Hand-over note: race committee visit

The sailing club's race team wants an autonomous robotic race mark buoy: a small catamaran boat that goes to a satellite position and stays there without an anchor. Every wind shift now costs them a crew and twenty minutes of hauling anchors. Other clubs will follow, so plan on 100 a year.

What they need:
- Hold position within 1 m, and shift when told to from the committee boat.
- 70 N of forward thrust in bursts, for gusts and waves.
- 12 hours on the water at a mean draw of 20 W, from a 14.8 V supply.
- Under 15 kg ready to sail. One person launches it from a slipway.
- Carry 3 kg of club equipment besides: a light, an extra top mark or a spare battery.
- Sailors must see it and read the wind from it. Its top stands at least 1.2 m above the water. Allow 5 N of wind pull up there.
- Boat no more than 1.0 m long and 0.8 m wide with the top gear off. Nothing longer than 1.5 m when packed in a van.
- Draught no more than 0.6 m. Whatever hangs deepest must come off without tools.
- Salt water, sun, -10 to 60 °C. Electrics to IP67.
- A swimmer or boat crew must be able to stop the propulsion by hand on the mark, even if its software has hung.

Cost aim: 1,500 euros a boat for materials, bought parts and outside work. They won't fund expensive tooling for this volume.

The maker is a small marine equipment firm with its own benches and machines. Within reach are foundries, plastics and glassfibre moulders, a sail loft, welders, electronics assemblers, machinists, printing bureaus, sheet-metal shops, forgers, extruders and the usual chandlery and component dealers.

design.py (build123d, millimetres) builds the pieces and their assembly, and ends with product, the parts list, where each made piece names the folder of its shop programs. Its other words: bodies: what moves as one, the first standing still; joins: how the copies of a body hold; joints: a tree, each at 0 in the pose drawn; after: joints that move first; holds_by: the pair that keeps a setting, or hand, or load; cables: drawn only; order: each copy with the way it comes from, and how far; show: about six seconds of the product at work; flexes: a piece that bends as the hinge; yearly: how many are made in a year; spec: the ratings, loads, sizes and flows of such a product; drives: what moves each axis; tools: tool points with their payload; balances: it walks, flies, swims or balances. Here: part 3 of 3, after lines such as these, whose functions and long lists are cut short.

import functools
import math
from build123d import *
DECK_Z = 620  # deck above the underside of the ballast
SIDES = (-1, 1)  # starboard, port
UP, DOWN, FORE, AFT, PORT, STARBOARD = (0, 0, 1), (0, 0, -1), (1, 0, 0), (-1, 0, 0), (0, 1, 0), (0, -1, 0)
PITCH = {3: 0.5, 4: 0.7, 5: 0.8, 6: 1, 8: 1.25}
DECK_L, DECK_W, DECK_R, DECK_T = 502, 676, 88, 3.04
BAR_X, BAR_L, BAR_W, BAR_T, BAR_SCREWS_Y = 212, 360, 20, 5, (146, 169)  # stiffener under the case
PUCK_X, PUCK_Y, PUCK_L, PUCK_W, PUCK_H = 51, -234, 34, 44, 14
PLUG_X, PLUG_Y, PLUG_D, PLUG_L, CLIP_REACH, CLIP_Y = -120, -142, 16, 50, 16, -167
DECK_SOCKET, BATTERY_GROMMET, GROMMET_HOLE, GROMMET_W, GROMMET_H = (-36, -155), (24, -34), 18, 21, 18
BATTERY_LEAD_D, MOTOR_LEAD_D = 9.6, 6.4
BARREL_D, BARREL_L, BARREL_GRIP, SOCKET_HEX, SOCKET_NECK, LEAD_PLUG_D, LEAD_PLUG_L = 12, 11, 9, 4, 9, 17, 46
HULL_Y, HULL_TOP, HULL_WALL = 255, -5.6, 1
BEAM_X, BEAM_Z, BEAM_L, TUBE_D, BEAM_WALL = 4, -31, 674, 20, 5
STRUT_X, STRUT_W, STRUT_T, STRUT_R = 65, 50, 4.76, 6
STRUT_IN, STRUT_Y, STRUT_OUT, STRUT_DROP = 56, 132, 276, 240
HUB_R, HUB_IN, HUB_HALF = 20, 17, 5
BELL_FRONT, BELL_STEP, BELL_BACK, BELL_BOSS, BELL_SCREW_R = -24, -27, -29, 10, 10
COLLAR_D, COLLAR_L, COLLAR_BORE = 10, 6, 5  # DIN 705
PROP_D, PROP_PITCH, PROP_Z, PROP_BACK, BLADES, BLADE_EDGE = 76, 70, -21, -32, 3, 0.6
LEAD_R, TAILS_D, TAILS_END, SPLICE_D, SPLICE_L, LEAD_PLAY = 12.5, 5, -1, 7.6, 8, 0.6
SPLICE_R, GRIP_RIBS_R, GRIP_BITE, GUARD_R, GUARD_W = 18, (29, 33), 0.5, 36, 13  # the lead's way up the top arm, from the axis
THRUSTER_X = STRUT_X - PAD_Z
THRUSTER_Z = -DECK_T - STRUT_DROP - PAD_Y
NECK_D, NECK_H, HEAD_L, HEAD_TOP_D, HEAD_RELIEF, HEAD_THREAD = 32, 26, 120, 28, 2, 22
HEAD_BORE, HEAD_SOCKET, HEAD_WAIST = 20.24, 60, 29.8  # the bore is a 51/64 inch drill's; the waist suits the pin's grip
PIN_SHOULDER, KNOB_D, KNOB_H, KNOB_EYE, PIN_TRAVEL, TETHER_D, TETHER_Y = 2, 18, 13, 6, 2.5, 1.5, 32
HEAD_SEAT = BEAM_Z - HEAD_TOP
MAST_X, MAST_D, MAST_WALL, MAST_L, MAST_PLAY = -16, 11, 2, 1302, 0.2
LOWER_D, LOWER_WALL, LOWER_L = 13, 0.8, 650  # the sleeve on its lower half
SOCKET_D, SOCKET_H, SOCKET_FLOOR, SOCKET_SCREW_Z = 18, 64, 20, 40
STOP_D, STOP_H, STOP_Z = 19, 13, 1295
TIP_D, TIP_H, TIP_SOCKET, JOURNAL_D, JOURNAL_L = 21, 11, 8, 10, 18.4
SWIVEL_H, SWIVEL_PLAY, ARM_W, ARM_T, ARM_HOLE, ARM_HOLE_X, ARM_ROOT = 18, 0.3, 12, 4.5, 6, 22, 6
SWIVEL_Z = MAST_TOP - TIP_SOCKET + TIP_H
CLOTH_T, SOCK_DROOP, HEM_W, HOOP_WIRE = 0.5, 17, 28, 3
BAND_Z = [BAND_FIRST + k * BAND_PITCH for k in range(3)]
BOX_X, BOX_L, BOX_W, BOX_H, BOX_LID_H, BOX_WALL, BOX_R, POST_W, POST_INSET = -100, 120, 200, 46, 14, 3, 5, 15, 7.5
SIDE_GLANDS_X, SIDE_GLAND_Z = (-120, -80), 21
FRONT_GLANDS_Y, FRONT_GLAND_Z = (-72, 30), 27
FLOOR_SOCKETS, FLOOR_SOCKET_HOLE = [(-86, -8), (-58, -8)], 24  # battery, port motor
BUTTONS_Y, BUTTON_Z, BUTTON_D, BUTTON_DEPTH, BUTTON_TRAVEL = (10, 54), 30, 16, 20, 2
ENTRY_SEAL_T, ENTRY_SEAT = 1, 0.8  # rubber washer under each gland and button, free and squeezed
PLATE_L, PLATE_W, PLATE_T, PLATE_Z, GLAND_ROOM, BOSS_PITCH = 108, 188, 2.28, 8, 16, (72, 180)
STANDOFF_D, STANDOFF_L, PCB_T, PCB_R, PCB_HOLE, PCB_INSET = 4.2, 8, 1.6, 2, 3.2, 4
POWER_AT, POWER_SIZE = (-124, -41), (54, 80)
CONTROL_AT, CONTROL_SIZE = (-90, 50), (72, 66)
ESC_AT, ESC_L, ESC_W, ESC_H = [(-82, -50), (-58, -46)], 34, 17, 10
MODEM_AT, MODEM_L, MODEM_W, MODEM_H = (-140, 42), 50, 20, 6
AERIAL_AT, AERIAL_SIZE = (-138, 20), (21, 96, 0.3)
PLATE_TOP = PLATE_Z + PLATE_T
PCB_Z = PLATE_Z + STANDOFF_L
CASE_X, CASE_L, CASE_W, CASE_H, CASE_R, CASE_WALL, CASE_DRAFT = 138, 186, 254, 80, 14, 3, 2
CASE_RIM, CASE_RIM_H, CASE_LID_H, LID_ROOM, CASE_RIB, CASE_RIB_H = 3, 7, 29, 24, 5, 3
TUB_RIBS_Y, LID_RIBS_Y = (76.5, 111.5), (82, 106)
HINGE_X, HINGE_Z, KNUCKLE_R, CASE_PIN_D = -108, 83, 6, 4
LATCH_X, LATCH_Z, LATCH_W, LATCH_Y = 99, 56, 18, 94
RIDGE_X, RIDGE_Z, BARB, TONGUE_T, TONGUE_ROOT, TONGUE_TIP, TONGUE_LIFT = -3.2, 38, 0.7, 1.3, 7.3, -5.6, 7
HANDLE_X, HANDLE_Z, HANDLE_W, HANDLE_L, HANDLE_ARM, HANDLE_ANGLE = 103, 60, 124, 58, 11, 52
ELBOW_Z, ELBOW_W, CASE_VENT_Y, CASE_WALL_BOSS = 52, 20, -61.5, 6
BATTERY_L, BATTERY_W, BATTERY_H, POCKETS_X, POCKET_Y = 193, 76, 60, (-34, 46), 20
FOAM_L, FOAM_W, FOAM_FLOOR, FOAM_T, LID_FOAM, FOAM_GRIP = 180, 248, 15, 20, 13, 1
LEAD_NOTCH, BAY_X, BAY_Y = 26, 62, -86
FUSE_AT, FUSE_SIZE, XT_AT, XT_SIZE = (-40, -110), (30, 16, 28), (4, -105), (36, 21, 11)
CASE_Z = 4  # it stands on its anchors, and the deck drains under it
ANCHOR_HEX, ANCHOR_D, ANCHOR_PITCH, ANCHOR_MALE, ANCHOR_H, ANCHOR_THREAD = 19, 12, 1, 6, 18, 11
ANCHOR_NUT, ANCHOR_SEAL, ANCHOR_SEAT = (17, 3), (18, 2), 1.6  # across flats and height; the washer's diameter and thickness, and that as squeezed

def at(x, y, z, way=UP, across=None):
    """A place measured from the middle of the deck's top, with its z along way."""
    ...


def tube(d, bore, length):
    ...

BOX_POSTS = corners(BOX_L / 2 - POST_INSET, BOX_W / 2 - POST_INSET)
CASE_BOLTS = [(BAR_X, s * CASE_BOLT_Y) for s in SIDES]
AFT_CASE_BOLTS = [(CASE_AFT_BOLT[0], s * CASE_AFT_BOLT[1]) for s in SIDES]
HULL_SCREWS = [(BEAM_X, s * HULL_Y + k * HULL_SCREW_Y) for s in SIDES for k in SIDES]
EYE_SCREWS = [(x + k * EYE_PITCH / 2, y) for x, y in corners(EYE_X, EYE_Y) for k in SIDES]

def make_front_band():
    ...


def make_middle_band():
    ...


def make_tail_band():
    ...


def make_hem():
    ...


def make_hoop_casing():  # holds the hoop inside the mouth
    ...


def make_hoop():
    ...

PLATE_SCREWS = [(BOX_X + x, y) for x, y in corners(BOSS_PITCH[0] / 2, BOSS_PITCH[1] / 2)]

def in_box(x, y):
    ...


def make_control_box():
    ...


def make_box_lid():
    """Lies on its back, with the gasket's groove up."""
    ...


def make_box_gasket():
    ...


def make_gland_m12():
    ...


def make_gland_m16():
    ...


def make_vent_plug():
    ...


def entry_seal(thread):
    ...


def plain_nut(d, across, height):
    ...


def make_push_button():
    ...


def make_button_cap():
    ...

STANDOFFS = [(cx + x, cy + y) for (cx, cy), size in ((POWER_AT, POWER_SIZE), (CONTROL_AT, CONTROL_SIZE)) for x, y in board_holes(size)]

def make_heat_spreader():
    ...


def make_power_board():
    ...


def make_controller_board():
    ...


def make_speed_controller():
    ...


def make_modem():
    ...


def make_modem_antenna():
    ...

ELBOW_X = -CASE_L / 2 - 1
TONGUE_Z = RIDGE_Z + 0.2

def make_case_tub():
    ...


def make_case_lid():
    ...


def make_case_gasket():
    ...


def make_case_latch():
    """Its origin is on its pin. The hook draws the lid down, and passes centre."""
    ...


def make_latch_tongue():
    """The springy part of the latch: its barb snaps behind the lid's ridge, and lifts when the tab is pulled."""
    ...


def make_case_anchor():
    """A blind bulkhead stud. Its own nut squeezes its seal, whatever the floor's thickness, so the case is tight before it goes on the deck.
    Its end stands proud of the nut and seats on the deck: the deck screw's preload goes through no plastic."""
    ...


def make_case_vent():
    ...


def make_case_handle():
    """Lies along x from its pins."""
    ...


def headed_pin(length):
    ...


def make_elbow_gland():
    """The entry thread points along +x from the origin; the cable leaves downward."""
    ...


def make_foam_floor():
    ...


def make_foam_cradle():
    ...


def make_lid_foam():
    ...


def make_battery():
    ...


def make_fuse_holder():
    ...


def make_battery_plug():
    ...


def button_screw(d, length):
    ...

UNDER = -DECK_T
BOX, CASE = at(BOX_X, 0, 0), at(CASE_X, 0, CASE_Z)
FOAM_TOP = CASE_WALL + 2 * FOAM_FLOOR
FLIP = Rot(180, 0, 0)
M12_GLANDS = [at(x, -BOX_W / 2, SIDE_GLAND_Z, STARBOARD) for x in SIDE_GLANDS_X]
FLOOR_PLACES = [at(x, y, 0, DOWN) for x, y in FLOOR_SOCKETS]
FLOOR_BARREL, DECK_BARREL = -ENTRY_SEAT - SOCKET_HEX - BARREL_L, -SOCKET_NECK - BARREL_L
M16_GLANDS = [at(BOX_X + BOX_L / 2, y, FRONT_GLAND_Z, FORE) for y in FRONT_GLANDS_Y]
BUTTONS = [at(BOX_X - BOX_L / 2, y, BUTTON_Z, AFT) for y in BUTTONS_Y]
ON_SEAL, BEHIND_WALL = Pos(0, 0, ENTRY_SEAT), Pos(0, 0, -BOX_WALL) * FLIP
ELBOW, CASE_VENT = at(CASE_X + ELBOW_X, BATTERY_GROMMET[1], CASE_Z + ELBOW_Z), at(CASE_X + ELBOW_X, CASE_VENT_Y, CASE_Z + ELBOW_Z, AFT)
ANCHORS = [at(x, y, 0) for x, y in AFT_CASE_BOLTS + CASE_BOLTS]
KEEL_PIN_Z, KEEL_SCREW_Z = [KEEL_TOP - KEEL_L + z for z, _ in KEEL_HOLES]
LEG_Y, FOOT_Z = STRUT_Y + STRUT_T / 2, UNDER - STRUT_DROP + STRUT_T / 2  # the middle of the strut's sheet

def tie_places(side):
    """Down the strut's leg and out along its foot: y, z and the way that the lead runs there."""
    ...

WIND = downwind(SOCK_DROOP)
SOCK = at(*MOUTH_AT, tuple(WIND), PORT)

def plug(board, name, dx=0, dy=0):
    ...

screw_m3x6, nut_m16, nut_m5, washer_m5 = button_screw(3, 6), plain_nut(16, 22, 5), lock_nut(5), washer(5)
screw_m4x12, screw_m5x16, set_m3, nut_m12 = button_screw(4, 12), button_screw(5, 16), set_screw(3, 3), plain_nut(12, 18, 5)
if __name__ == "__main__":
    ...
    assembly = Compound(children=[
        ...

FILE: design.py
        SOCK * make_hem(),  # Windsock hem-1
        SOCK * make_hoop_casing(),  # Hoop casing-1
        SOCK * Pos(0, 0, HEM_W - HOOP_WIRE) * make_hoop(),  # Windsock hoop-1
        SOCK * Pos(0, 0, BAND_Z[0]) * make_front_band(),  # Front band-1
        SOCK * Pos(0, 0, BAND_Z[1]) * make_middle_band(),  # Middle band-1
        SOCK * Pos(0, 0, BAND_Z[2]) * make_tail_band(),  # Tail band-1

        BOX * make_control_box(),  # Control box-1
        BOX * Pos(0, 0, BOX_H) * make_box_gasket(),  # Box gasket-1

        BOX * Pos(0, 0, BOX_H + BOX_LID_H) * FLIP * make_box_lid(),  # Box lid-1
        *[BOX * Pos(x, y, BOX_H + BOX_LID_H - 3) * button_screw(4, 20) for x, y in BOX_POSTS],  # Lid screw
        *[BOX * Pos(x, y, UNDER) * FLIP * screw_m4x12 for x, y in BOX_POSTS],  # Box screw
        *[place * entry_seal(12) for place in [*M12_GLANDS, CASE_VENT]],  # Small entry seal
        *[place * entry_seal(16) for place in [*M16_GLANDS, *BUTTONS, *FLOOR_PLACES, ELBOW * Rot(0, -90, 0)]],  # Large entry seal
        *[place * ON_SEAL * make_gland_m12() for place in M12_GLANDS],  # Cable gland
        *[place * BEHIND_WALL * nut_m12 for place in M12_GLANDS],  # Gland nut
        M16_GLANDS[0] * ON_SEAL * make_vent_plug(),  # Vent plug-1
        M16_GLANDS[1] * ON_SEAL * make_gland_m16(),  # Antenna gland-1
        *[place * BEHIND_WALL * nut_m16 for place in M16_GLANDS],  # Front gland nut
        *[place * ON_SEAL * make_push_button() for place in BUTTONS],  # Push button
        *[place * ON_SEAL * make_button_cap() for place in BUTTONS],  # Button cap
        *[place * BEHIND_WALL * plain_nut(BUTTON_D, 19, 3) for place in BUTTONS],  # Button nut
        BOX * Pos(0, 0, PLATE_Z) * make_heat_spreader(),  # Heat spreader-1
        *[at(x, y, PLATE_TOP) * screw_m3x6 for x, y in PLATE_SCREWS],  # Spreader screw
        *[at(x, y, PLATE_Z) * tube(STANDOFF_D, 3, STANDOFF_L) for x, y in STANDOFFS],  # Standoff
        at(*POWER_AT, PCB_Z) * make_power_board(),  # Power board-1
        at(*CONTROL_AT, PCB_Z) * make_controller_board(),  # Controller board-1
        *[at(x, y, PCB_Z + PCB_T) * screw_m3x6 for x, y in STANDOFFS],  # Board screw
        *[at(x, y, PLATE_TOP) * Rot(0, 0, turn) * make_speed_controller() for (x, y), turn in zip(ESC_AT, (0, 180))],  # Speed controller
        at(*MODEM_AT, PLATE_TOP) * make_modem(),  # Modem-1
        at(*AERIAL_AT, BOX_H + BOX_LID_H - BOX_WALL, DOWN) * make_modem_antenna(),  # Modem antenna-1

        CASE * make_case_tub(),  # Battery case-1
        CASE * make_case_lid(),  # Case lid-1
        CASE * make_case_gasket(),  # Case gasket-1
        *[CASE * Pos(LATCH_X, s * LATCH_Y, LATCH_Z) * make_case_latch() for s in SIDES],  # Case latch
        *[CASE * Pos(LATCH_X, s * LATCH_Y, LATCH_Z) * make_latch_tongue() for s in SIDES],  # Latch tongue
        CASE * Pos(HANDLE_X, 0, HANDLE_Z) * Rot(0, -HANDLE_ANGLE, 0) * make_case_handle(),  # Case handle-1
        *[at(CASE_X + HINGE_X, s * (TUB_RIBS_Y[1] + CASE_RIB / 2), CASE_Z + HINGE_Z, (0, s, 0)) * headed_pin(41) for s in SIDES],  # Hinge pin
        *[at(CASE_X + LATCH_X, s * (LID_RIBS_Y[1] + CASE_RIB / 2), CASE_Z + LATCH_Z, (0, s, 0)) * headed_pin(30) for s in SIDES],  # Latch pin
        *[at(CASE_X + HANDLE_X, s * (HANDLE_W / 2 - HANDLE_ARM), CASE_Z + HANDLE_Z, (0, -s, 0)) * headed_pin(16) for s in SIDES],  # Handle pin
        *[anchor * make_case_anchor() for anchor in ANCHORS],  # Case anchor
        *[anchor * Pos(0, 0, CASE_Z + CASE_WALL) * tube(ANCHOR_SEAL[0], ANCHOR_D, ANCHOR_SEAL[1]) for anchor in ANCHORS],  # Anchor seal
        *[anchor * Pos(0, 0, CASE_Z) * FLIP * plain_nut(ANCHOR_D, *ANCHOR_NUT) for anchor in ANCHORS],  # Anchor nut
        *[at(x, y, UNDER, DOWN) * button_screw(5, 12) for x, y in AFT_CASE_BOLTS],  # After case screw
        *[at(x, y, UNDER - BAR_T, DOWN) * screw_m5x16 for x, y in CASE_BOLTS],  # Forward case screw
        CASE_VENT * ON_SEAL * make_case_vent(),  # Case vent-1
        CASE_VENT * Pos(0, 0, -CASE_WALL_BOSS) * FLIP * nut_m12,  # Vent nut-1
        ELBOW * Pos(-ENTRY_SEAT, 0, 0) * make_elbow_gland(),  # Elbow gland-1
        ELBOW * Pos(CASE_WALL_BOSS, 0, 0) * Rot(0, 90, 0) * nut_m16,  # Elbow nut-1
        *[CASE * Pos(0, 0, CASE_WALL + k * FOAM_FLOOR) * make_foam_floor() for k in (0, 1)],  # Foam floor
        *[CASE * Pos(0, 0, FOAM_TOP + k * FOAM_T) * make_foam_cradle() for k in (0, 1)],  # Foam cradle
        CASE * Pos(0, 0, CASE_H + LID_ROOM - LID_FOAM) * make_lid_foam(),  # Lid foam-1
        CASE * Pos(POCKETS_X[1], POCKET_Y, FOAM_TOP) * make_battery(),  # Battery-1
        CASE * Pos(*FUSE_AT, FOAM_TOP) * make_fuse_holder(),  # Fuse holder-1
        CASE * Pos(*XT_AT, FOAM_TOP) * make_battery_plug(),  # Battery plug-1
    ])


# ---------------------------------------------------------------- product

def point(x, y, z):
    return [x, y, DECK_Z + z]


def copies(name, last, first=1):
    return [f"{name}-{k}" for k in range(first, last + 1)]


def share(name, side, count):
    """The copies that belong to the starboard (0) or port (1) unit."""
    return copies(name, count * (side + 1), count * side + 1)


def thread(d, start, end, male=False, pitch=None):
    return {"male": male, "d": d, "pitch": pitch or PITCH[d], "from": list(start), "to": list(end)}


def made(name, material, finish, **more):
    return {name: {"folder": name.lower().replace(" ", "_"), "material": material, "finish": finish, **more}}


def bought(name, what, material, finish, grams, **more):
    return {name: {"bought": what, "material": material, "finish": finish, "grams": grams, **more}}


def a4(what, *names):
    return {name: {"bought": what, "material": "stainless steel 316", "finish": "stainless steel"} for name in names}


def gland_thread(d):
    return [thread(d, (0, 0, 0), (0, 0, -8), True, 1.5)]


def barrel_thread(start, end, male=True):
    return [thread(BARREL_D, (0, 0, start), (0, 0, end), male, 1)]


def nut_thread(d, height, pitch=1.5):
    return [thread(d, (0, 0, 0), (0, 0, height), pitch=pitch)]


def put(names, way=None, travel=40, **more):
    return {"put": [names] if isinstance(names, str) else names, **({"from": list(way), "travel": travel} if way else {}), **more}


def cable(d, colour, *stations):
    return {"d": d, "finish": f"{colour} rubber", "through": [["frame", point(*place), list(way)] for place, way in stations]}


ALU, SHEET_ALU, ORANGE, SOCK_ORANGE, WHITE, BLACK = "aluminium 6061-T6", "aluminium 5052-H32", "#f0481e plastic", "#ff5a14 plastic", "#f2f2f4 plastic", "black plastic"
CASE_NAME, BOX_NAME = "protective case 254 x 186 x 112, IP67", "enclosure 200 x 120 x 60, IP67"
FLOAT_NAME = "inflatable kayak outrigger float 900 x 200, PVC, edge-welded, 19 litres, 0.2 bar, with Boston valve, 0.22 bar relief valve and holder for a 20 mm pole"
PIN_NAME = "ball lock pin 6 x 30, round handle, stainless, 16 kN double shear"
BATTERY_LINE, MOTOR_LINE = "M12 power connector, L-coded, 4 x 16 A, IP68", "M12 power connector, S-coded, 3 x 16 A, IP68"
MOTOR_NAME, BUTTON_NAME = "frameless brushless outrunner motor 35 mm, stator 28 x 14, 12N14P, 270 rpm/V, sensorless, epoxy coated, 16 V 12 A", "panel push button 16 mm, momentary, changeover contact, domed, IP67, 2 A"

PIECES = {
    **made("Deck", SHEET_ALU, "#26262b paint", threads=[thread(3, (x, y, DECK_T), (x, y, 0)) for x, y in EYE_SCREWS]),
    **bought("Deck trim", "edge trim for 3 mm sheet, 1.1 m", "rubber EPDM", "black rubber", 47),
    **bought("Hand hole trim", "edge trim for 3 mm sheet, 0.3 m", "rubber EPDM", "black rubber", 13),
    **made("Corner eye", "acetal (POM)", BLACK),
    **made("Bow bar", ALU, "aluminium"),
    **bought("Lifting loop", "braided polyester rope 7 mm, knotted", "fabric", "black rubber", 7),
    **bought("Push tie", "push-mount cable tie 2.5 mm", "PA6", BLACK, 0.4),
    **bought("GNSS antenna", "active GNSS patch antenna, IP67, 3.3 V 10 mA, RG174 lead with SMA plug, foam tape", "ASA", BLACK, 40),
    **bought("Service plug", "M12 inline socket, 6 poles, IP67, with cap", "stainless steel 316", "stainless steel", 28),
    **bought("P-clip", "P-clip 16 mm, band 10 wide, nylon, M4", "PA6", "grey plastic", 1.2),
    **bought("Deck grommet", "slit cable entry grommet for an 18 mm hole, 3 mm panel, cable 9 to 10 mm", "rubber EPDM", "black rubber", 8),
    **bought("Deck socket", MOTOR_LINE + ", bulkhead socket M16 x 1.5 with moulded lead", "PA6", BLACK, 9,
             threads=[thread(16, (0, 0, 0), (0, 0, -SOCKET_NECK), True, 1.5), *barrel_thread(-SOCKET_NECK, DECK_BARREL)]),
    **bought("Battery socket", BATTERY_LINE + ", panel inlet M16 x 1.5", "PA6", BLACK, 9, threads=gland_thread(16) + barrel_thread(SOCKET_HEX, SOCKET_HEX + BARREL_L)),
    **bought("Motor socket", MOTOR_LINE + ", panel socket M16 x 1.5", "PA6", BLACK, 9, threads=gland_thread(16) + barrel_thread(SOCKET_HEX, SOCKET_HEX + BARREL_L)),
    **bought("Battery lead plug", BATTERY_LINE + ", crimped cable plug for 8 to 11 mm", "PA6", BLACK, 18, threads=barrel_thread(-BARREL_GRIP, 0, False)),
    **bought("Motor lead plug", MOTOR_LINE + ", crimped cable plug for 6 to 8 mm", "PA6", BLACK, 18, threads=barrel_thread(-BARREL_GRIP, 0, False)),
    **bought("Socket nut", "thin locknut M16 x 1.5, 19 across flats", "PA6", BLACK, 0.5, threads=nut_thread(16, 3)),
    **made("Cross tube", "aluminium 6063-T6", "aluminium", threads=[thread(5, (0, TUBE_D / 2, y), (0, TUBE_D / 2 - BEAM_WALL, y)) for _, y in HULL_SCREWS]),
    **bought("Hull skin", FLOAT_NAME, "PVC-coated polyester cloth", WHITE, 545),
    **bought("Tip cover", FLOAT_NAME, "PVC-coated polyester cloth", "#1c1d22 plastic", 24),
    **bought("Hull patch", FLOAT_NAME, "PVC", BLACK, 48),
    **bought("Air valve", FLOAT_NAME, "PVC", BLACK, 30),
    **bought("Relief valve", FLOAT_NAME, "PVC", BLACK, 10),
    **made("Strut", SHEET_ALU, "#26262b paint"),
    **bought("Strut tie", "cable tie 4.6 x 200, UV-stabilised", "PA6", BLACK, 1),
    **made("Nozzle", "ASA", BLACK), **made("Tail cone", "ASA", BLACK), **made("Motor base", "ASA", BLACK), **made("Nose cone", "ASA", BLACK),
    **bought("Right propeller", "moulded thruster propeller 76 mm, three blades, right hand, balanced, for a 35 mm rotor", "PC", BLACK, 17),
    **bought("Left propeller", "moulded thruster propeller 76 mm, three blades, left hand, balanced, for a 35 mm rotor", "PC", BLACK, 17),
    **made("Bearing tube", "stainless steel 316", "stainless steel"),
    **bought("Shaft bush", "flanged plain bush 5 x 7 x 5, flange 11, plastic, underwater grade, water uptake 0.1 %", "PPS with solid lubricant", "dark grey plastic", 0.27),
    **bought("Motor stator", MOTOR_NAME, "epoxy-coated laminations and copper", "dark green plastic", 58),
    **bought("Motor splice", MOTOR_NAME, "polyurethane potting", BLACK, 0.6),
    **bought("Motor rotor", MOTOR_NAME, "epoxy-coated magnets in a steel ring", "dark grey paint", 38),
    **made("Rotor bell", "stainless steel 316", "stainless steel", threads=[thread(3, (k * BELL_SCREW_R, 0, BELL_BACK), (k * BELL_SCREW_R, 0, BELL_FRONT)) for k in SIDES]),
    **made("Rotor shaft", "stainless steel 316", "stainless steel"),
    **bought("Shaft collar", "set collar DIN 705 A 5, A4", "stainless steel 316", "stainless steel", 2.7, threads=[thread(3, (0, -COLLAR_D / 2, COLLAR_L / 2), (0, -COLLAR_BORE / 2, COLLAR_L / 2))]),
    **{name: {"bought": "INSERT M3x6", "material": "stainless steel 316", "finish": "stainless steel"} for name in ("Pad insert", "Nose insert", "Arm insert")},
    **{name: {"bought": what, "material": "stainless steel 316", "finish": "#26262b paint"} for name, what in (("Strut stud", "STUD M5x16"), ("Doubler stud", "STUD M5x25"))},  # their flush heads take the deck's coat
    **made("Keel cone", ALU, "#f2f2f4 paint"),
    **bought("Lanyard", "braided polyester cord 4 mm, knotted", "fabric", "#4fd8d0 plastic", 2),
    **made("Deck doubler", ALU, "aluminium"),
    **made("Keel head", ALU, "black anodised aluminium", threads=[thread(8, (0, 0, HEAD_SEAT - TUBE_D / 2), (0, 0, HEAD_SEAT - TUBE_D / 2 - HEAD_THREAD))]),
    **bought("Keel pin", PIN_NAME, "stainless steel 316", "stainless steel", 10.8),
    **bought("Keel pin handle", PIN_NAME, "PA6", BLACK, 3.4),
    **bought("Keel pin button", PIN_NAME, "stainless steel 316", "stainless steel", 1.2),
    **made("Keel tube", "aluminium 6063-T6", "black anodised aluminium"),
    **made("Keel ballast", "mild steel S235", "#26262b paint"),
    **made("Mast socket", ALU, "aluminium", threads=[thread(3, (0, -SOCKET_D / 2, SOCKET_SCREW_Z), (0, -LOWER_D / 2, SOCKET_SCREW_Z))]),
    **made("Mast tube", ALU, "aluminium"), **made("Mast sleeve", ALU, "aluminium"),
    **made("Mast collar", ALU, "aluminium", threads=[thread(3, (0, -STOP_D / 2, STOP_H / 2), (0, -MAST_D / 2, STOP_H / 2))]),
    **made("Mast tip", ALU, "#9c1430 anodised aluminium", threads=[thread(4, (0, 0, TIP_H + JOURNAL_L), (0, 0, TIP_SOCKET)), thread(3, (0, TIP_D / 2, TIP_SOCKET / 2), (0, MAST_D / 2, TIP_SOCKET / 2))]),
    **made("Swivel", "acetal (POM)", "#9c1430 plastic"),
    **bought("Swivel washer", "large washer ISO7093 M4, 12 x 1, A4", "stainless steel 316", "stainless steel", 0.8),
    **bought("Snap hook", "wire snap hook with swivel eye 38 x 2, A4", "stainless steel 316", "stainless steel", 4),
    **bought("Bridle ring", "split ring 19 x 2, A4", "stainless steel 316", "stainless steel", 1.3),
    **made("Bridle loop", "fabric", SOCK_ORANGE), **made("Bridle strap", "fabric", SOCK_ORANGE), **made("Bridle wrap", "fabric", "#8a8488 plastic"),
    **made("Windsock", "fabric", SOCK_ORANGE), **made("Windsock flare", "fabric", SOCK_ORANGE), **made("Windsock hem", "fabric", SOCK_ORANGE), **made("Hoop casing", "fabric", SOCK_ORANGE), **made("Windsock hoop", "stainless steel 316", "stainless steel"),
    **made("Front band", "fabric", "#857073 plastic"), **made("Middle band", "fabric", "#857073 plastic"), **made("Tail band", "fabric", "#857073 plastic"),
    **bought("Control box", BOX_NAME + ", base, drilled", "ASA", "#dfe1e3 plastic", 215,
             threads=[thread(4, (x, y, z), (x, y, end)) for x, y in BOX_POSTS for z, end in ((0, 12), (BOX_H, BOX_H - 12))]
             + [thread(3, (*in_box(*p), PLATE_Z), (*in_box(*p), PLATE_Z - 6)) for p in PLATE_SCREWS]),
    **bought("Box lid", BOX_NAME + ", lid", "ASA", "#dfe1e3 plastic", 105),
    **bought("Box gasket", BOX_NAME + ", gasket", "silicone", "white rubber", 1.3),
    **bought("Cable gland", "dome-cap cable gland M12 x 1.5 for 4 to 7 mm, UV-stable nylon, IP68", "PA6", "#dfe1e3 plastic", 4, threads=gland_thread(12)),
    **bought("Antenna gland", "cable gland M16 x 1.5 with slit seal, passes an SMA plug, cable 3 mm, nylon, IP68", "PA6", "#dfe1e3 plastic", 6.5, threads=gland_thread(16)),
    **bought("Vent plug", "membrane vent M16 x 1.5, nylon, IP68", "PA6", "#dfe1e3 plastic", 6.5, threads=gland_thread(16)),
    **bought("Small entry seal", "sealing washer for M12 glands, 12 x 16 x 1", "rubber CR", "black rubber", 0.1),
    **bought("Large entry seal", "sealing washer for M16 glands, 16 x 20 x 1", "rubber CR", "black rubber", 0.1),
    **bought("Gland nut", "gland locknut M12 x 1.5", "PA6", "#dfe1e3 plastic", 1, threads=nut_thread(12, 5)),
    **bought("Vent nut", "gland locknut M12 x 1.5", "PA6", "#dfe1e3 plastic", 1, threads=nut_thread(12, 5)),
    **bought("Elbow nut", "gland locknut M16 x 1.5", "PA6", "#dfe1e3 plastic", 1.3, threads=nut_thread(16, 5)),
    **bought("Front gland nut", "gland locknut M16 x 1.5", "PA6", "#dfe1e3 plastic", 1.3, threads=nut_thread(16, 5)),
    **bought("Push button", BUTTON_NAME, "PA6", BLACK, 6, threads=[thread(16, (0, 0, 0), (0, 0, -11), True, 1)]),
    **bought("Button cap", BUTTON_NAME, "PA6", "#c42a3c plastic", 0.8),
    **bought("Button nut", "panel nut M16 x 1", "PA6", BLACK, 0.5, threads=nut_thread(16, 3, 1)),
    **made("Heat spreader", SHEET_ALU, "aluminium"),
    "Standoff": {"bought": "STANDOFF M3x8"},
    **made("Power board", "FR4", "green plastic"), **made("Controller board", "FR4", "green plastic"),
    **bought("Speed controller", "reversible brushless speed controller ESC 7 to 26 V 30 A, sensorless, with thermal tape", "FR4", "#1e56b0 plastic", 17),
    **bought("Modem", "LTE Cat-1 modem module 5 V 2 A with SIM and U.FL socket", "FR4", "dark green plastic", 12),
    **bought("Modem antenna", "self-adhesive flexible LTE antenna 96 x 21, 700 to 2700 MHz, 1.13 mm coax with U.FL plug", "PET", BLACK, 1.5),
    **bought("Battery case", CASE_NAME + ", tub, drilled", "PP", ORANGE, 470),
    **bought("Case lid", CASE_NAME + ", lid", "PP", ORANGE, 350),
    **bought("Case gasket", CASE_NAME + ", gasket", "rubber EPDM", "black rubber", 4),
    **bought("Case latch", CASE_NAME + ", snap latch", "PA6", "#33363c plastic", 6),
    **bought("Latch tongue", CASE_NAME + ", snap latch", "PA6", "#33363c plastic", 0.6, flexible=True),
    **bought("Case handle", CASE_NAME + ", handle", "PA6", "#33363c plastic", 26),
    **bought("Hinge pin", "headed grooved pin 4 x 41, A4", "stainless steel 316", "#33363c paint", 4.3),
    **bought("Latch pin", "headed grooved pin 4 x 30, A4", "stainless steel 316", "stainless steel", 3.2),
    **bought("Handle pin", "headed grooved pin 4 x 16, A4", "stainless steel 316", "stainless steel", 1.7),
    **bought("Elbow gland", "elbow cable gland M16 x 1.5, cable 6 to 10 mm, nylon, IP68", "PA6", "#eceae8 plastic", 12, threads=[thread(16, (0, 0, 0), (12, 0, 0), True, 1.5)]),
    **bought("Case vent", "membrane pressure vent M12 x 1.5, nylon, IP68", "PA6", ORANGE, 2, threads=[thread(12, (0, 0, 0), (0, 0, -12), True, 1.5)]),
    **made("Case anchor", ALU, "aluminium", threads=[thread(5, (0, 0, 0), (0, 0, ANCHOR_THREAD)), thread(ANCHOR_D, (0, 0, 0), (0, 0, ANCHOR_MALE), True, ANCHOR_PITCH)]),
    **bought("Anchor seal", "sealing washer 12 x 18 x 2, 60 Shore A", "rubber EPDM", "black rubber", 0.3),
    **bought("Anchor nut", "thin locknut M12 x 1, 17 across flats, 3 high, A4, thread lock", "stainless steel 316", "stainless steel", 3.3, threads=nut_thread(ANCHOR_D, ANCHOR_NUT[1], ANCHOR_PITCH)),
    **made("Foam floor", "foam", "dark grey foam"), **made("Foam cradle", "foam", "dark grey foam"), **made("Lid foam", "foam", "dark grey foam"),
    **bought("Battery", "lithium polymer battery 4S 14.8 V 20 Ah 296 Wh, with protection board and thermistor", "lithium polymer", "#20242c plastic", 1750),
    **bought("Fuse holder", "sealed inline blade fuse holder with 30 A 32 V fuse", "PA6", "red plastic", 22),
    **bought("Battery plug", "XT90-S anti-spark plug and socket, 90 A, main switch", "PA6", "yellow plastic", 15),
    **a4("ISO7380 M3x6", "Spreader screw", "Board screw"), **a4("ISO7380 M3x8", "Propeller screw", "Arm screw"), **a4("ISO7380 M3x10", "Pad screw"),
    **a4("ISO7380 M4x12", "Clip screw", "Swivel screw", "Box screw"), **a4("ISO7380 M4x20", "Lid screw"), **a4("ISO7380 M3x25", "Eye screw"),
    **a4("ISO7380 M5x16", "Tie-down screw", "Bar screw", "Forward case screw"), **a4("ISO7380 M5x12", "After case screw"), **a4("ISO7380 M5x30", "Hull screw"),
    **a4("ISO4762 M3x20", "Nose screw"), **a4("ISO4762 M6x40", "Keel tube screw"), **a4("ISO4762 M8x130", "Keel bolt"),
    **a4("TAPPING 2.9x13", "Tail screw"), **a4("ISO4026 M3x4", "Collar screw"), **a4("ISO4026 M3x3", "Mast set screw"),
    **a4("ISO10511 M4", "Clip nut"), **a4("ISO7040 M5", "Tie-down nut", "Bar nut", "Strut nut", "Doubler nut"), **a4("ISO7040 M6", "Keel nut"),
    **a4("ISO7089 M5", "Thrust washer"), **a4("ISO7089 M8", "Keel washer"),
}

UNITS = ("starboard", "port")
PROPELLERS = ("Right propeller-1", "Left propeller-1")
BANDS = ["Front band-1", "Middle band-1", "Tail band-1"]
STRAPS = copies("Bridle strap", 4)


def rotor_copies(k):
    return [f"{name}-{k + 1}" for name in ("Motor rotor", "Rotor bell", "Rotor shaft", "Thrust washer", "Shaft collar", "Collar screw")] + [PROPELLERS[k], *share("Propeller screw", k, 2)]


def float_copies(k):
    return [f"Hull skin-{k + 1}", *share("Tip cover", k, 2), *share("Hull patch", k, 2), f"Air valve-{k + 1}", f"Relief valve-{k + 1}"]


def unit_joins(k):
    n = k + 1
    return [*[[piece, f"Hull skin-{n}", "glue"] for piece in float_copies(k)[1:]],  # as sold
            *[[insert, f"Nozzle-{n}", "press"] for insert in share("Pad insert", k, 4)],  # all inserts are melted in, and hold by their knurls
            *[[piece, f"Motor base-{n}", "press"] for piece in share("Nose insert", k, 2) + share("Arm insert", k, 3)],
            *[[bush, f"Bearing tube-{n}", "press"] for bush in share("Shaft bush", k, 2)],  # the bushes are oversize as sold, and drawn as fitted
            [f"Bearing tube-{n}", f"Motor base-{n}", "glue"], [f"Motor stator-{n}", f"Bearing tube-{n}", "glue"], [f"Motor rotor-{n}", f"Rotor bell-{n}", "glue"], [f"Rotor shaft-{n}", f"Rotor bell-{n}", "press"],
            *[[tie, f"Strut-{n}", "tie"] for tie in share("Strut tie", k, 4)],
            [f"Deck trim-{n}", "Deck-1", "press"], [f"Hand hole trim-{n}", "Deck-1", "press"], [f"Push tie-{n}", "Deck-1", "snap"],
            [f"Lifting loop-{n}", "Deck-1", "press"],  # the rope is tight in its holes, but two knots under the deck carry the load
            [f"Speed controller-{n}", "Heat spreader-1", "glue"],  # thermal tape
            *[[f"{pin} pin-{n}", "Battery case-1", "press"] for pin in ("Hinge", "Latch", "Handle")]]


def thruster_steps(k):
    n, unit = k + 1, UNITS[k]
    bushes, arm_screws = share("Shaft bush", k, 2), share("Arm screw", k, 3)
    arm_ways = (PORT, STARBOARD, DOWN)
    return [
        {"group": f"{unit} rotor", "steps": [put(f"Rotor bell-{n}"), put(f"Rotor shaft-{n}", AFT, 50), put(f"Motor rotor-{n}", FORE, 50), put(PROPELLERS[k], AFT),
                                             put(share("Propeller screw", k, 2), AFT, 15)]},
        {"group": f"{unit} motor", "steps": [put(f"Motor base-{n}"), put(share("Nose insert", k, 2), FORE, 15), *[put(insert, way, 15) for insert, way in zip(share("Arm insert", k, 3), arm_ways)],
                                             put(f"Bearing tube-{n}", FORE), put(bushes[0], FORE, 15), put(f"Motor stator-{n}", AFT, 45),
                                             put(bushes[1], AFT, 15), put(f"@{unit} rotor", AFT, 50), put(f"Thrust washer-{n}", FORE, 15), put(f"Shaft collar-{n}", FORE, 15),
                                             put(f"Collar screw-{n}", DOWN, 15), put(f"Motor splice-{n}", FORE, 15), put(f"Nose cone-{n}", FORE), put(share("Nose screw", k, 2), FORE, 45)]},
        {"group": f"{unit} thruster", "steps": [put(f"Nozzle-{n}"), put(share("Pad insert", k, 4), UP, 15), put(f"Tail cone-{n}", AFT), put(share("Tail screw", k, 2), FORE, 60),
                                                put(f"@{unit} motor", FORE, 50), *[put(screw, way, 20) for screw, way in zip(arm_screws, arm_ways)],
                                                put(f"Strut-{n}", UP), put(share("Pad screw", k, 4), UP, 20)]}]


def motor_cable_tail(side):
    """Tied along the strut's leading edge, over the nozzle's lip, and down the guard to its splice. The ties are cut to draw the motor."""
    edge, bend, out = STRUT_X + (STRUT_W + MOTOR_LEAD_D) / 2, 21, (0, side, 0)
    ties, cut, slant = [((edge, y, z), way) for y, z, way in tie_places(side)], bend * (1 - math.sqrt(0.5)), (0, side, -1)
    corner = [((edge, side * LEG_Y, FOOT_Z + bend), DOWN), ((edge, side * (LEG_Y + cut), FOOT_Z + cut), slant), ((edge, side * (LEG_Y + bend), FOOT_Z), out)]
    lip = [((edge, side * (HULL_Y - bend), FOOT_Z), out), ((edge, side * (HULL_Y - cut), FOOT_Z - cut), slant)]
    guard = [((THRUSTER_X + HUB_HALF, side * HULL_Y, THRUSTER_Z + r), DOWN) for r in (GRIP_RIBS_R[1], SPLICE_R + SPLICE_L)]
    return [((STRUT_X, side * (STRUT_Y - 9), -92), FORE), ((edge + 3, side * (STRUT_Y - 3), -122), (0, side * 0.3, -1)), *ties[:2], *corner, *ties[2:], *lip, *guard]


def case_lead_tail(z, k):
    """One of a pole's two cores, along the case's after wall and into the elbow gland."""
    x, y, aside = CASE_X + ELBOW_X - ENTRY_SEAT + 12, BATTERY_GROMMET[1], 1.6 * k
    return [((x + 7 + aside, BAY_Y + 8, z), PORT), ((x + 11 + aside, y - 12, z), PORT), ((x, y + aside, z), AFT)]


def pin_tether():
    """From the eye of the keel pin's handle to a turn round the cross tube, with slack to draw the pin."""
    eye, r = (BEAM_X + HEAD_WAIST / 2 + PIN_SHOULDER + KNOB_H / 2, KEEL_PIN_Z + KNOB_EYE), (TUBE_D + TETHER_D) / 2
    turn = [((BEAM_X + r * math.cos(a), TETHER_Y + a / 3, BEAM_Z + r * math.sin(a)), (-math.sin(a), 0, math.cos(a))) for a in [k * math.pi / 4 for k in range(8)]]
    return cable(TETHER_D, "grey", *[((eye[0], k * KNOB_EYE, eye[1]), PORT) for k in SIDES], ((eye[0] + 12, TETHER_Y + 8, eye[1] + 8), (0, 0.3, 1)), *turn)


def arch(d, colour, start, end, height):
    """A lead from one upright plug to another."""
    way = (end[0] - start[0], end[1] - start[1], 0)
    return cable(d, colour, (start, UP), (((start[0] + end[0]) / 2, (start[1] + end[1]) / 2, height), way), (end, DOWN))


ESC_TOP, WIRE_Z, GLAND_Z = PLATE_TOP + 6, CASE_Z + FOAM_TOP + 5.5, CASE_Z + ELBOW_Z
POLES_OF_LEAD = (("red", 1), ("black", -1))
SOCKET_TOP, FLOOR_PLUG_END, DECK_PLUG_END = 8 - ENTRY_SEAT, FLOOR_BARREL + BARREL_GRIP - LEAD_PLUG_L, DECK_BARREL + BARREL_GRIP - LEAD_PLUG_L
XT, FUSE = (CASE_X + XT_AT[0], XT_AT[1]), (CASE_X + FUSE_AT[0], FUSE_AT[1])

# Rails: VBAT 14.8 V (16.8 V full), 24 A peak, from the battery through the XT90 plug (main switch), the 30 A fuse and an M12 plug to the power board; 4 x 2.5 mm2 PUR, 9.6 across.
#        Each of the plug's four 16 A contacts has a core of its own, two a pole: 12 A each at full thrust, 15 A at the fuse's rating. A pole's cores meet in the fuse holder or XT90, and in the board's XT60.
#        VMOT, 24 A peak, from VBAT through the power board's MOSFET switch, which only the stop latch's RUN line in the link lead holds closed.
#        +5V, 3 A, from the power board's converter, for the modem (2 A bursts); +3V3, 0.5 A, from the controller board's regulator.
# Starboard and port motors: 12 A peak each, from a 30 A speed controller each (XT30, 2 x 1.5 mm2 in) through an M12 plug; 3 x 16 AWG subsea PUR, 6.4 across; sensorless, no brake.
#        A motor's plug is crimped on at the bench, after its lead has passed the base. Box, case and thrusters come to the deck wired and leak-tested.
# Speed controllers: servo pulses from the controller board; they stop when the pulses do.
# Stop: FREE, on its normally closed contact, clears the stop latch in hardware and so cuts VMOT; a broken lead or a hung program does the same.
# FIX button: input of the controller board. GNSS antenna: RG174 to the receiver's SMA socket. Compass, gyro and sounder: on the controller board.
# Modem: 5 V and a serial line; coax to its antenna in the lid. Service plug: the controller's programming port. Battery volts and amps: power board to controller board by the link lead.
CABLES = [
    *[cable(3, colour, ((CASE_X + POCKETS_X[1] + 5 * k, POCKET_Y - BATTERY_L / 2, WIRE_Z), STARBOARD), ((XT[0] + XT_SIZE[0] / 2, XT[1] - 5 * k, WIRE_Z), AFT)) for colour, k in POLES_OF_LEAD],
    cable(3, "red", ((XT[0] - XT_SIZE[0] / 2, XT[1] - 5, WIRE_Z), AFT), ((FUSE[0] + FUSE_SIZE[0] / 2, FUSE[1], WIRE_Z), AFT)),
    *[cable(3, "red", ((FUSE[0] - FUSE_SIZE[0] / 2, FUSE[1] - 1.6 * k, GLAND_Z + 2), AFT), *case_lead_tail(GLAND_Z + 2, k)) for k in SIDES],
    *[cable(3, "black", ((XT[0] - XT_SIZE[0] / 2, XT[1] + 6 + 1.6 * k, WIRE_Z), AFT), ((FUSE[0] - FUSE_SIZE[0] / 2, BAY_Y - 10 + 1.6 * k, WIRE_Z + 4), AFT), *case_lead_tail(GLAND_Z - 2, k)) for k in SIDES],
    cable(BATTERY_LEAD_D, "black", ((*BATTERY_GROMMET, GLAND_Z - 10), DOWN), ((*BATTERY_GROMMET, FLOOR_PLUG_END), DOWN), ((-34, -42, FLOOR_PLUG_END - 54), (-1, 0.1, 0)), ((*FLOOR_SOCKETS[0], FLOOR_PLUG_END), UP)),
    *[arch(3, colour, (FLOOR_SOCKETS[0][0] + 2 * k, FLOOR_SOCKETS[0][1] + 2 * j, SOCKET_TOP), plug("power", "battery", -3.6 * k, 1.5 * j), 45 + 2 * k) for colour, k in POLES_OF_LEAD for j in SIDES],
    *[arch(2.5, colour, plug("power", unit, -2.5 * k), (x + 3 * k, y + way * (ESC_L / 2 - 11), ESC_TOP), 42) for unit, (x, y), way in zip(UNITS, ESC_AT, (1, -1)) for colour, k in POLES_OF_LEAD],
    cable(MOTOR_LEAD_D, "black", ((ESC_AT[0][0], ESC_AT[0][1] - ESC_L / 2, ESC_TOP - 2), STARBOARD), ((SIDE_GLANDS_X[1], 8 - BOX_W / 2, SIDE_GLAND_Z), STARBOARD), ((SIDE_GLANDS_X[1], -21 - BOX_W / 2, SIDE_GLAND_Z), STARBOARD),
          ((-58, -148, 26), (1, -0.45, 0)), ((*DECK_SOCKET, 4), DOWN)),
    cable(MOTOR_LEAD_D, "black", ((*DECK_SOCKET, DECK_PLUG_END), DOWN), ((4, -136, -90), (1, 0.4, -0.1)), *motor_cable_tail(-1)),
    *[cable(2.2, colour, ((ESC_AT[1][0] + 3 * k, ESC_AT[1][1] + ESC_L / 2, ESC_TOP - 1), PORT), ((FLOOR_SOCKETS[1][0] + 3 * k, FLOOR_SOCKETS[1][1] - 8, ESC_TOP), PORT), ((FLOOR_SOCKETS[1][0] + 3 * k, FLOOR_SOCKETS[1][1], SOCKET_TOP), DOWN))
      for k, colour in zip((-1, 0, 1), ("blue", "white", "green"))],
    cable(MOTOR_LEAD_D, "black", ((*FLOOR_SOCKETS[1], FLOOR_PLUG_END), DOWN), ((-14, 64, -92), (1, 1.1, 0)), *motor_cable_tail(1)),
    *[cable(1.5, colour, ((THRUSTER_X + TAILS_END, side * HULL_Y + 1.6 * k, THRUSTER_Z + LEAD_R), FORE), ((THRUSTER_X + HUB_HALF, side * HULL_Y + 1.6 * k, THRUSTER_Z + SPLICE_R), UP))
      for side in SIDES for k, colour in zip((-1, 0, 1), ("blue", "white", "green"))],
    *[arch(1.5, "white", (x, y - way * 4, ESC_TOP), plug("control", unit), 50) for unit, (x, y), way in zip(UNITS, ESC_AT, (1, -1))],
    arch(3, "grey", plug("power", "link"), plug("control", "link"), 48),
    *[cable(1.6, "red", ((BOX_X - BOX_L / 2 - ENTRY_SEAT + BUTTON_DEPTH + 4, y + 3 * k, BUTTON_Z), FORE), ((-126, (y + plug("control", name)[1]) / 2 + 2 * k, BUTTON_Z + 3), (0.5, plug("control", name)[1] - y, 0)),
            (plug("control", name, 0, k * pitch / 2), DOWN)) for name, y, pitch in zip(("fix", "free"), BUTTONS_Y, (2, 2.5)) for k in SIDES],  # JST PH and XH

    arch(2.5, "grey", (MODEM_AT[0], MODEM_AT[1] - MODEM_L / 2 + 3, PLATE_TOP + MODEM_H), plug("control", "modem"), 46),
    cable(1.1, "black", ((MODEM_AT[0] - 5, MODEM_AT[1] + MODEM_L / 2 - 4, PLATE_TOP + 2.6), UP), ((MODEM_AT[0] + 8, 74, 36), (1, 0, 0.5)), ((MODEM_AT[0] + 16, 50, 48), STARBOARD),
          ((*AERIAL_AT, BOX_H + BOX_LID_H - BOX_WALL - AERIAL_SIZE[2]), UP)),
    cable(4, "black", ((PLUG_X, PLUG_Y, PLUG_D / 2 + 1), PORT), ((PLUG_X, -21 - BOX_W / 2, SIDE_GLAND_Z), PORT), ((PLUG_X, 8 - BOX_W / 2, SIDE_GLAND_Z), PORT), ((PLUG_X - 13, -78, 33), (-0.5, 0.7, 1)), ((PLUG_X - 8, -46, 52), (0.3, 1, 0)),
          ((-84, 44, 52), (1, 1, 0)), (plug("control", "service"), DOWN)),
    cable(3, "black", ((PUCK_X, PUCK_Y + PUCK_W / 2, 5), PORT), ((54, -170, 2), PORT), ((36, -134, 2), (-0.6, 1, 0)), ((12, -80, 2), (-0.4, 1, 0)), ((-31, -4, 2), (-0.2, 1, 0)), ((-22, 50, 5), (0.6, 1, 0.2)),
          ((4, 46, 20), (0, -1, 0.5)), ((BOX_X + BOX_L / 2 + 22, FRONT_GLANDS_Y[1], FRONT_GLAND_Z), AFT), ((BOX_X + BOX_L / 2 - 9, FRONT_GLANDS_Y[1], FRONT_GLAND_Z), AFT),
          ((-70, 32, 42), (-0.2, 0.4, 1)), ((*plug("control", "antenna")[:2], 42), DOWN), ((*plug("control", "antenna")[:2], PCB_Z + PCB_T + 9), DOWN)),
    pin_tether(),
]

product = {
    "name": "Autonomous robotic race mark buoy, a catamaran boat",
    "yearly": 100,
    "pieces": PIECES,
    "bodies": {
        "frame": ["Deck-1"],
        **{f"{unit} propeller": rotor_copies(k) for k, unit in enumerate(UNITS)},
        "windsock": ["Swivel-1", "Snap hook-1", "Bridle ring-1", "Bridle loop-1", "Bridle wrap-1", *STRAPS, "Windsock-1", "Windsock flare-1", "Windsock hem-1", "Hoop casing-1", "Windsock hoop-1", *BANDS],
        "case lid": ["Case lid-1", "Case gasket-1", "Lid foam-1"],
        **{f"{unit} latch": [f"Case latch-{k + 1}"] for k, unit in enumerate(UNITS)},
        **{f"{unit} tongue": [f"Latch tongue-{k + 1}"] for k, unit in enumerate(UNITS)},
        "case handle": ["Case handle-1"],
        "fix button": ["Button cap-1"],
        "free button": ["Button cap-2"],
        "keel pin button": ["Keel pin button-1"],
    },
    "joins": [
        *unit_joins(0), *unit_joins(1),
        ["Service plug-1", "P-clip-1", "clamp"], ["Deck grommet-1", "Deck-1", "snap"], *[[stud, "Deck-1", "press"] for stud in copies("Strut stud", 8) + copies("Doubler stud", 4)],  # self-clinching
        ["Mast socket-1", "Deck doubler-1", "press"],  # with retaining compound, which keeps the sea from the bare fit
        ["Mast sleeve-1", "Mast tube-1", "glue"],  # bedded in epoxy, which takes the play and seals both ends; both stand on the socket's floor
        ["Lanyard-1", "Keel bolt-1", "tie"], ["Keel pin-1", "Keel head-1", "snap"],  # the pin's balls spring out behind the head
        ["Keel tube-1", "Keel ballast-1", "glue"],  # bedded in epoxy, which takes the play and keeps the sea from between the metals; the screw carries the weight
        ["GNSS antenna-1", "Deck-1", "glue"], ["Modem-1", "Heat spreader-1", "glue"], ["Modem antenna-1", "Box lid-1", "glue"],  # foam tape
        ["Snap hook-1", "Swivel-1", "linked"], ["Bridle ring-1", "Snap hook-1", "linked"], ["Bridle ring-1", "Bridle loop-1", "linked"],
        ["Windsock hoop-1", "Windsock hem-1", "press"],  # the hoop's ends are sleeved together, and it lies sewn into its casing
        *[[strap, other, "sew"] for strap in STRAPS for other in ("Windsock hem-1", "Bridle wrap-1")], *[[strap, "Bridle loop-1", "sew"] for strap in STRAPS[::2]],
        *[[piece, "Windsock-1", "sew"] for piece in ("Windsock flare-1", *BANDS)], *[[piece, "Windsock flare-1", "sew"] for piece in ("Windsock hem-1", "Hoop casing-1")], ["Hoop casing-1", "Windsock hem-1", "sew"],
        *[[standoff, "Heat spreader-1", "press"] for standoff in copies("Standoff", 8)],  # self-clinching
        *[[a, b, "press"] for cradle in copies("Foam cradle", 2) for a, b in ((cradle, "Battery case-1"), ("Battery-1", cradle))],
        ["Lid foam-1", "Case lid-1", "press"], ["Case gasket-1", "Case lid-1", "press"],
        ["Fuse holder-1", "Foam floor-2", "rests"], ["Battery plug-1", "Foam floor-2", "rests"],
    ],
    "joints": [
        *[{"name": f"{unit} thruster", "type": "hinge", "on": "frame", "moves": f"{unit} propeller", "at": point(THRUSTER_X + PROP_Z, side * HULL_Y, THRUSTER_Z), "axis": FORE} for unit, side in zip(UNITS, SIDES)],
        {"name": "swivel", "type": "hinge", "on": "frame", "moves": "windsock", "at": point(MAST_X, 0, SWIVEL_Z + SWIVEL_H / 2), "axis": UP, "holds_by": "load"},
        *[{"name": f"{unit} latch", "type": "hinge", "on": "frame", "moves": f"{unit} latch", "at": point(CASE_X + LATCH_X, side * LATCH_Y, CASE_Z + LATCH_Z), "axis": PORT, "range": [0, 170],
           "after": {f"{unit} tongue": TONGUE_LIFT}, "holds_by": [f"Latch tongue-{k + 1}", "Case lid-1"]} for k, (unit, side) in enumerate(zip(UNITS, SIDES))],
        *[{"name": f"{unit} tongue", "type": "hinge", "on": f"{unit} latch", "moves": f"{unit} tongue", "at": point(CASE_X + LATCH_X + TONGUE_ROOT, side * LATCH_Y, CASE_Z + LATCH_Z + TONGUE_Z + TONGUE_T / 2),
           "axis": PORT, "range": [0, TONGUE_LIFT], "flexes": f"Latch tongue-{k + 1}"} for k, (unit, side) in enumerate(zip(UNITS, SIDES))],
        {"name": "case lid", "type": "hinge", "on": "frame", "moves": "case lid", "at": point(CASE_X + HINGE_X, 0, CASE_Z + HINGE_Z), "axis": STARBOARD, "range": [0, 92],  # as far as the mast lets it
         "after": {f"{unit} latch": 90 for unit in UNITS}, "holds_by": "hand"},
        *[{"name": name, "type": "slide", "on": "frame", "moves": name, "at": point(BOX_X - BOX_L / 2, y, BUTTON_Z), "axis": FORE, "range": [0, BUTTON_TRAVEL]} for name, y in zip(("fix button", "free button"), BUTTONS_Y)],
        {"name": "keel pin button", "type": "slide", "on": "frame", "moves": "keel pin button", "at": point(BEAM_X + HEAD_WAIST / 2 + PIN_SHOULDER + KNOB_H, 0, KEEL_PIN_Z), "axis": AFT, "range": [0, PIN_TRAVEL]},
        {"name": "case handle", "type": "hinge", "on": "frame", "moves": "case handle", "at": point(CASE_X + HANDLE_X, 0, CASE_Z + HANDLE_Z), "axis": PORT, "range": [-42, 148], "holds_by": ["Case handle-1", "Handle pin-1"]},
    ],
    "drives": [{"joint": f"{unit} thruster", "by": [f"Motor stator-{k + 1}", f"Motor rotor-{k + 1}"], "rated": 0.2, "peak": 0.4, "speed": 16200, "brake": False} for k, unit in enumerate(UNITS)],
    "tools": [{"on": "Deck-1", "at": point(0, 150, 0), "payload_kg": 3}],
    "balances": True,  # it floats upright on its hulls with no power; the keel is unpinned before it is set down ashore
    "cables": CABLES,
    "order": [
        *thruster_steps(0), *thruster_steps(1),
        {"group": "electronics", "steps": [put("Heat spreader-1"), put(copies("Standoff", 8), DOWN, 15), put([*copies("Speed controller", 2), "Modem-1"], UP),
                                           put(["Power board-1", "Controller board-1"], UP), put(copies("Board screw", 8), UP, 15)]},
        {"group": "box lid", "steps": [put("Box lid-1"), put("Modem antenna-1", DOWN)]},
        {"group": "control box", "steps": [
            put("Control box-1"), put(copies("Large entry seal", 6, 5), DOWN, 10), put(["Battery socket-1", "Motor socket-1"], DOWN, 20), put(copies("Socket nut", 3, 2), UP, 60),
            put("@electronics", UP, 60), put(copies("Spreader screw", 4), UP, 50),
            put(copies("Small entry seal", 2), STARBOARD, 10), put(copies("Cable gland", 2), STARBOARD, 20), put(copies("Gland nut", 2), path=[[0, 6, 0], [0, 0, 50]]),
            put(copies("Large entry seal", 2), FORE, 10), put(["Vent plug-1", "Antenna gland-1"], FORE, 20), put(copies("Front gland nut", 2), path=[[-5.5, 0, 0], [0, 0, 50]]),
            put(copies("Large entry seal", 4, 3), AFT, 10),
            *[put([f"Push button-{n}", f"Button cap-{n}"], AFT, 35) for n in (1, 2)], put(copies("Button nut", 2), path=[[22, 0, 0], [0, 0, 50]]),
            put("Box gasket-1", UP), put("@box lid", UP), put(copies("Lid screw", 4), UP)]},
        {"group": "keel", "steps": [put("Keel ballast-1"), put("Keel tube-1", UP, 60), put("Keel tube screw-1", FORE, 50), put("Keel nut-1", AFT, 20)]},
        {"group": "mast step", "steps": [put("Deck doubler-1"), put("Mast socket-1", UP, 20)]},
        {"group": "mast", "steps": [put("Mast tube-1"), put("Mast sleeve-1", DOWN, LOWER_L + 10)]},
        {"group": "case lid", "steps": [put("Case lid-1"), put("Case gasket-1", DOWN), put("Lid foam-1", DOWN)]},
        {"group": "case", "steps": [put("Battery case-1"), put("Case handle-1", FORE, 60), put("Handle pin-1", PORT, 25), put("Handle pin-2", STARBOARD, 25),
                                    put(copies("Anchor seal", 4), UP, 90), put(copies("Case anchor", 4), UP, 90), put(copies("Anchor nut", 4), DOWN, 15),
                                    put("Small entry seal-3", AFT, 10), put("Case vent-1", AFT, 30), put("Vent nut-1", FORE, 20),
                                    put("Large entry seal-7", AFT, 10), put("Elbow gland-1", AFT, 30), put("Elbow nut-1", FORE, 20)]},
        # The bands are sewn onto the flat sector before the long seam closes it, and are not slid over it
        {"group": "windsock", "steps": [put("Windsock-1"), *[put(band, tuple(WIND), 900) for band in BANDS], put("Windsock flare-1", tuple(-WIND), 40),
                                        put("Windsock hem-1", tuple(-WIND), 40), put("Windsock hoop-1", tuple(-WIND), 40), put("Hoop casing-1", tuple(-WIND), 50),
                                        put(STRAPS, tuple(-WIND), 40), put("Bridle wrap-1", tuple(-WIND), 40), put("Bridle loop-1", tuple(-WIND), 40), put("Bridle ring-1", in_place="opened")]},
        put("Deck-1"), put(copies("Strut stud", 8) + copies("Doubler stud", 4), UP, 30), put([*copies("Deck trim", 2), *copies("Hand hole trim", 2)], in_place="wound"),  # cut from the roll, and pushed on along the edge
        put(copies("Lifting loop", 2), in_place="tied"),
        put([*copies("Corner eye", 4), *copies("Push tie", 2), "P-clip-1"], UP), put([*copies("Eye screw", 8), "Clip screw-1"], UP), put("Clip nut-1", DOWN, 15),
        put(copies("Tie-down screw", 4), DOWN, 25), put(copies("Tie-down nut", 4), UP, 25),
        put("@mast step", DOWN, 85), put(copies("Doubler nut", 4), DOWN, 15),
        put("@control box", UP, 60), put(copies("Box screw", 4), DOWN, 20),
        put(["GNSS antenna-1", "Deck socket-1"], UP), put("Socket nut-1", DOWN, 25), put("Service plug-1", STARBOARD, 60),
        put("Bow bar-1", DOWN), put(copies("Bar screw", 4), path=[[0, 0, 17], [0, 0, 0.1]]), put(copies("Bar nut", 4), DOWN, 15),
        put("@case", UP, 90), put(copies("After case screw", 2) + copies("Forward case screw", 2), DOWN, 25),
        put("Deck grommet-1", path=[[0, 0, 10], [-24, 0, 0], [0, 0, 70]]),  # under the elbow and round the battery lead, whose plug has passed the deck
        put([f"@{unit} thruster" for unit in UNITS], DOWN, 40), put(copies("Strut nut", 8), DOWN, 15), put(copies("Strut tie", 8), in_place="tied"),
        put(["Battery lead plug-1", *copies("Motor lead plug", 2)], DOWN, 20),
        put("Keel head-1", DOWN), put("Cross tube-1", PORT, 700), put("Keel cone-1", UP, 90), put("Keel washer-1", UP), put("Keel bolt-1", UP, 140), put("Lanyard-1", in_place="tied"),
        put(float_copies(0), STARBOARD, 220), put(float_copies(1), PORT, 220), put(copies("Hull screw", 4), UP),
        *[put(foam, UP, 90) for foam in copies("Foam floor", 2) + copies("Foam cradle", 2)], put(["Battery-1", "Fuse holder-1", "Battery plug-1"], UP, 70),
        put("@case lid", UP, 60), put("Hinge pin-1", STARBOARD, 50), put("Hinge pin-2", PORT, 50),
        *[put([f"Case latch-{n}", f"Latch tongue-{n}"], FORE, 30, turn={"at": point(CASE_X + LATCH_X, 0, CASE_Z + LATCH_Z), "axis": PORT, "angle": 40}) for n in (1, 2)], put("Latch pin-1", STARBOARD, 40), put("Latch pin-2", PORT, 40),
        put("@keel", DOWN, 70), put(["Keel pin-1", "Keel pin handle-1", "Keel pin button-1"], FORE, 45),
        put("@mast", UP, 70), put("Mast set screw-1", STARBOARD, 10),
        put("Mast collar-1", UP, 60), put("Mast set screw-2", STARBOARD, 10), put("Mast tip-1", UP, 20), put("Mast set screw-3", PORT, 10),
        put("Swivel-1", UP, 30), put("Swivel washer-1", UP, 15), put("Swivel screw-1", UP, 20), put("@windsock", tuple(WIND), 60), put("Snap hook-1", in_place="opened"),
    ],
    "show": [
        {"move": {"fix button": BUTTON_TRAVEL}, "seconds": 0.3}, {"move": {"fix button": 0}, "seconds": 0.3},
        {"move": {"starboard thruster": 1440, "port thruster": -1440, "swivel": 25}, "seconds": 2, "steady": True},
        {"move": {"starboard thruster": 2160, "port thruster": -720, "swivel": -70}, "seconds": 2, "steady": True},
        {"move": {"starboard thruster": 2880, "port thruster": -1440, "swivel": 0}, "seconds": 2, "steady": True},
    ],
    "spec": {"grams": 15000, "volts": 14.8, "watts": 20, "run_hours": 12, "ip": 67, "use": "outdoor, wet, salt water", "celsius": [-10, 60],
             "loads": [{"on": "Windsock-1", "newtons": 5, "way": AFT}, *[{"on": f"Nozzle-{n}", "newtons": 35, "way": FORE} for n in (1, 2)]]},
}
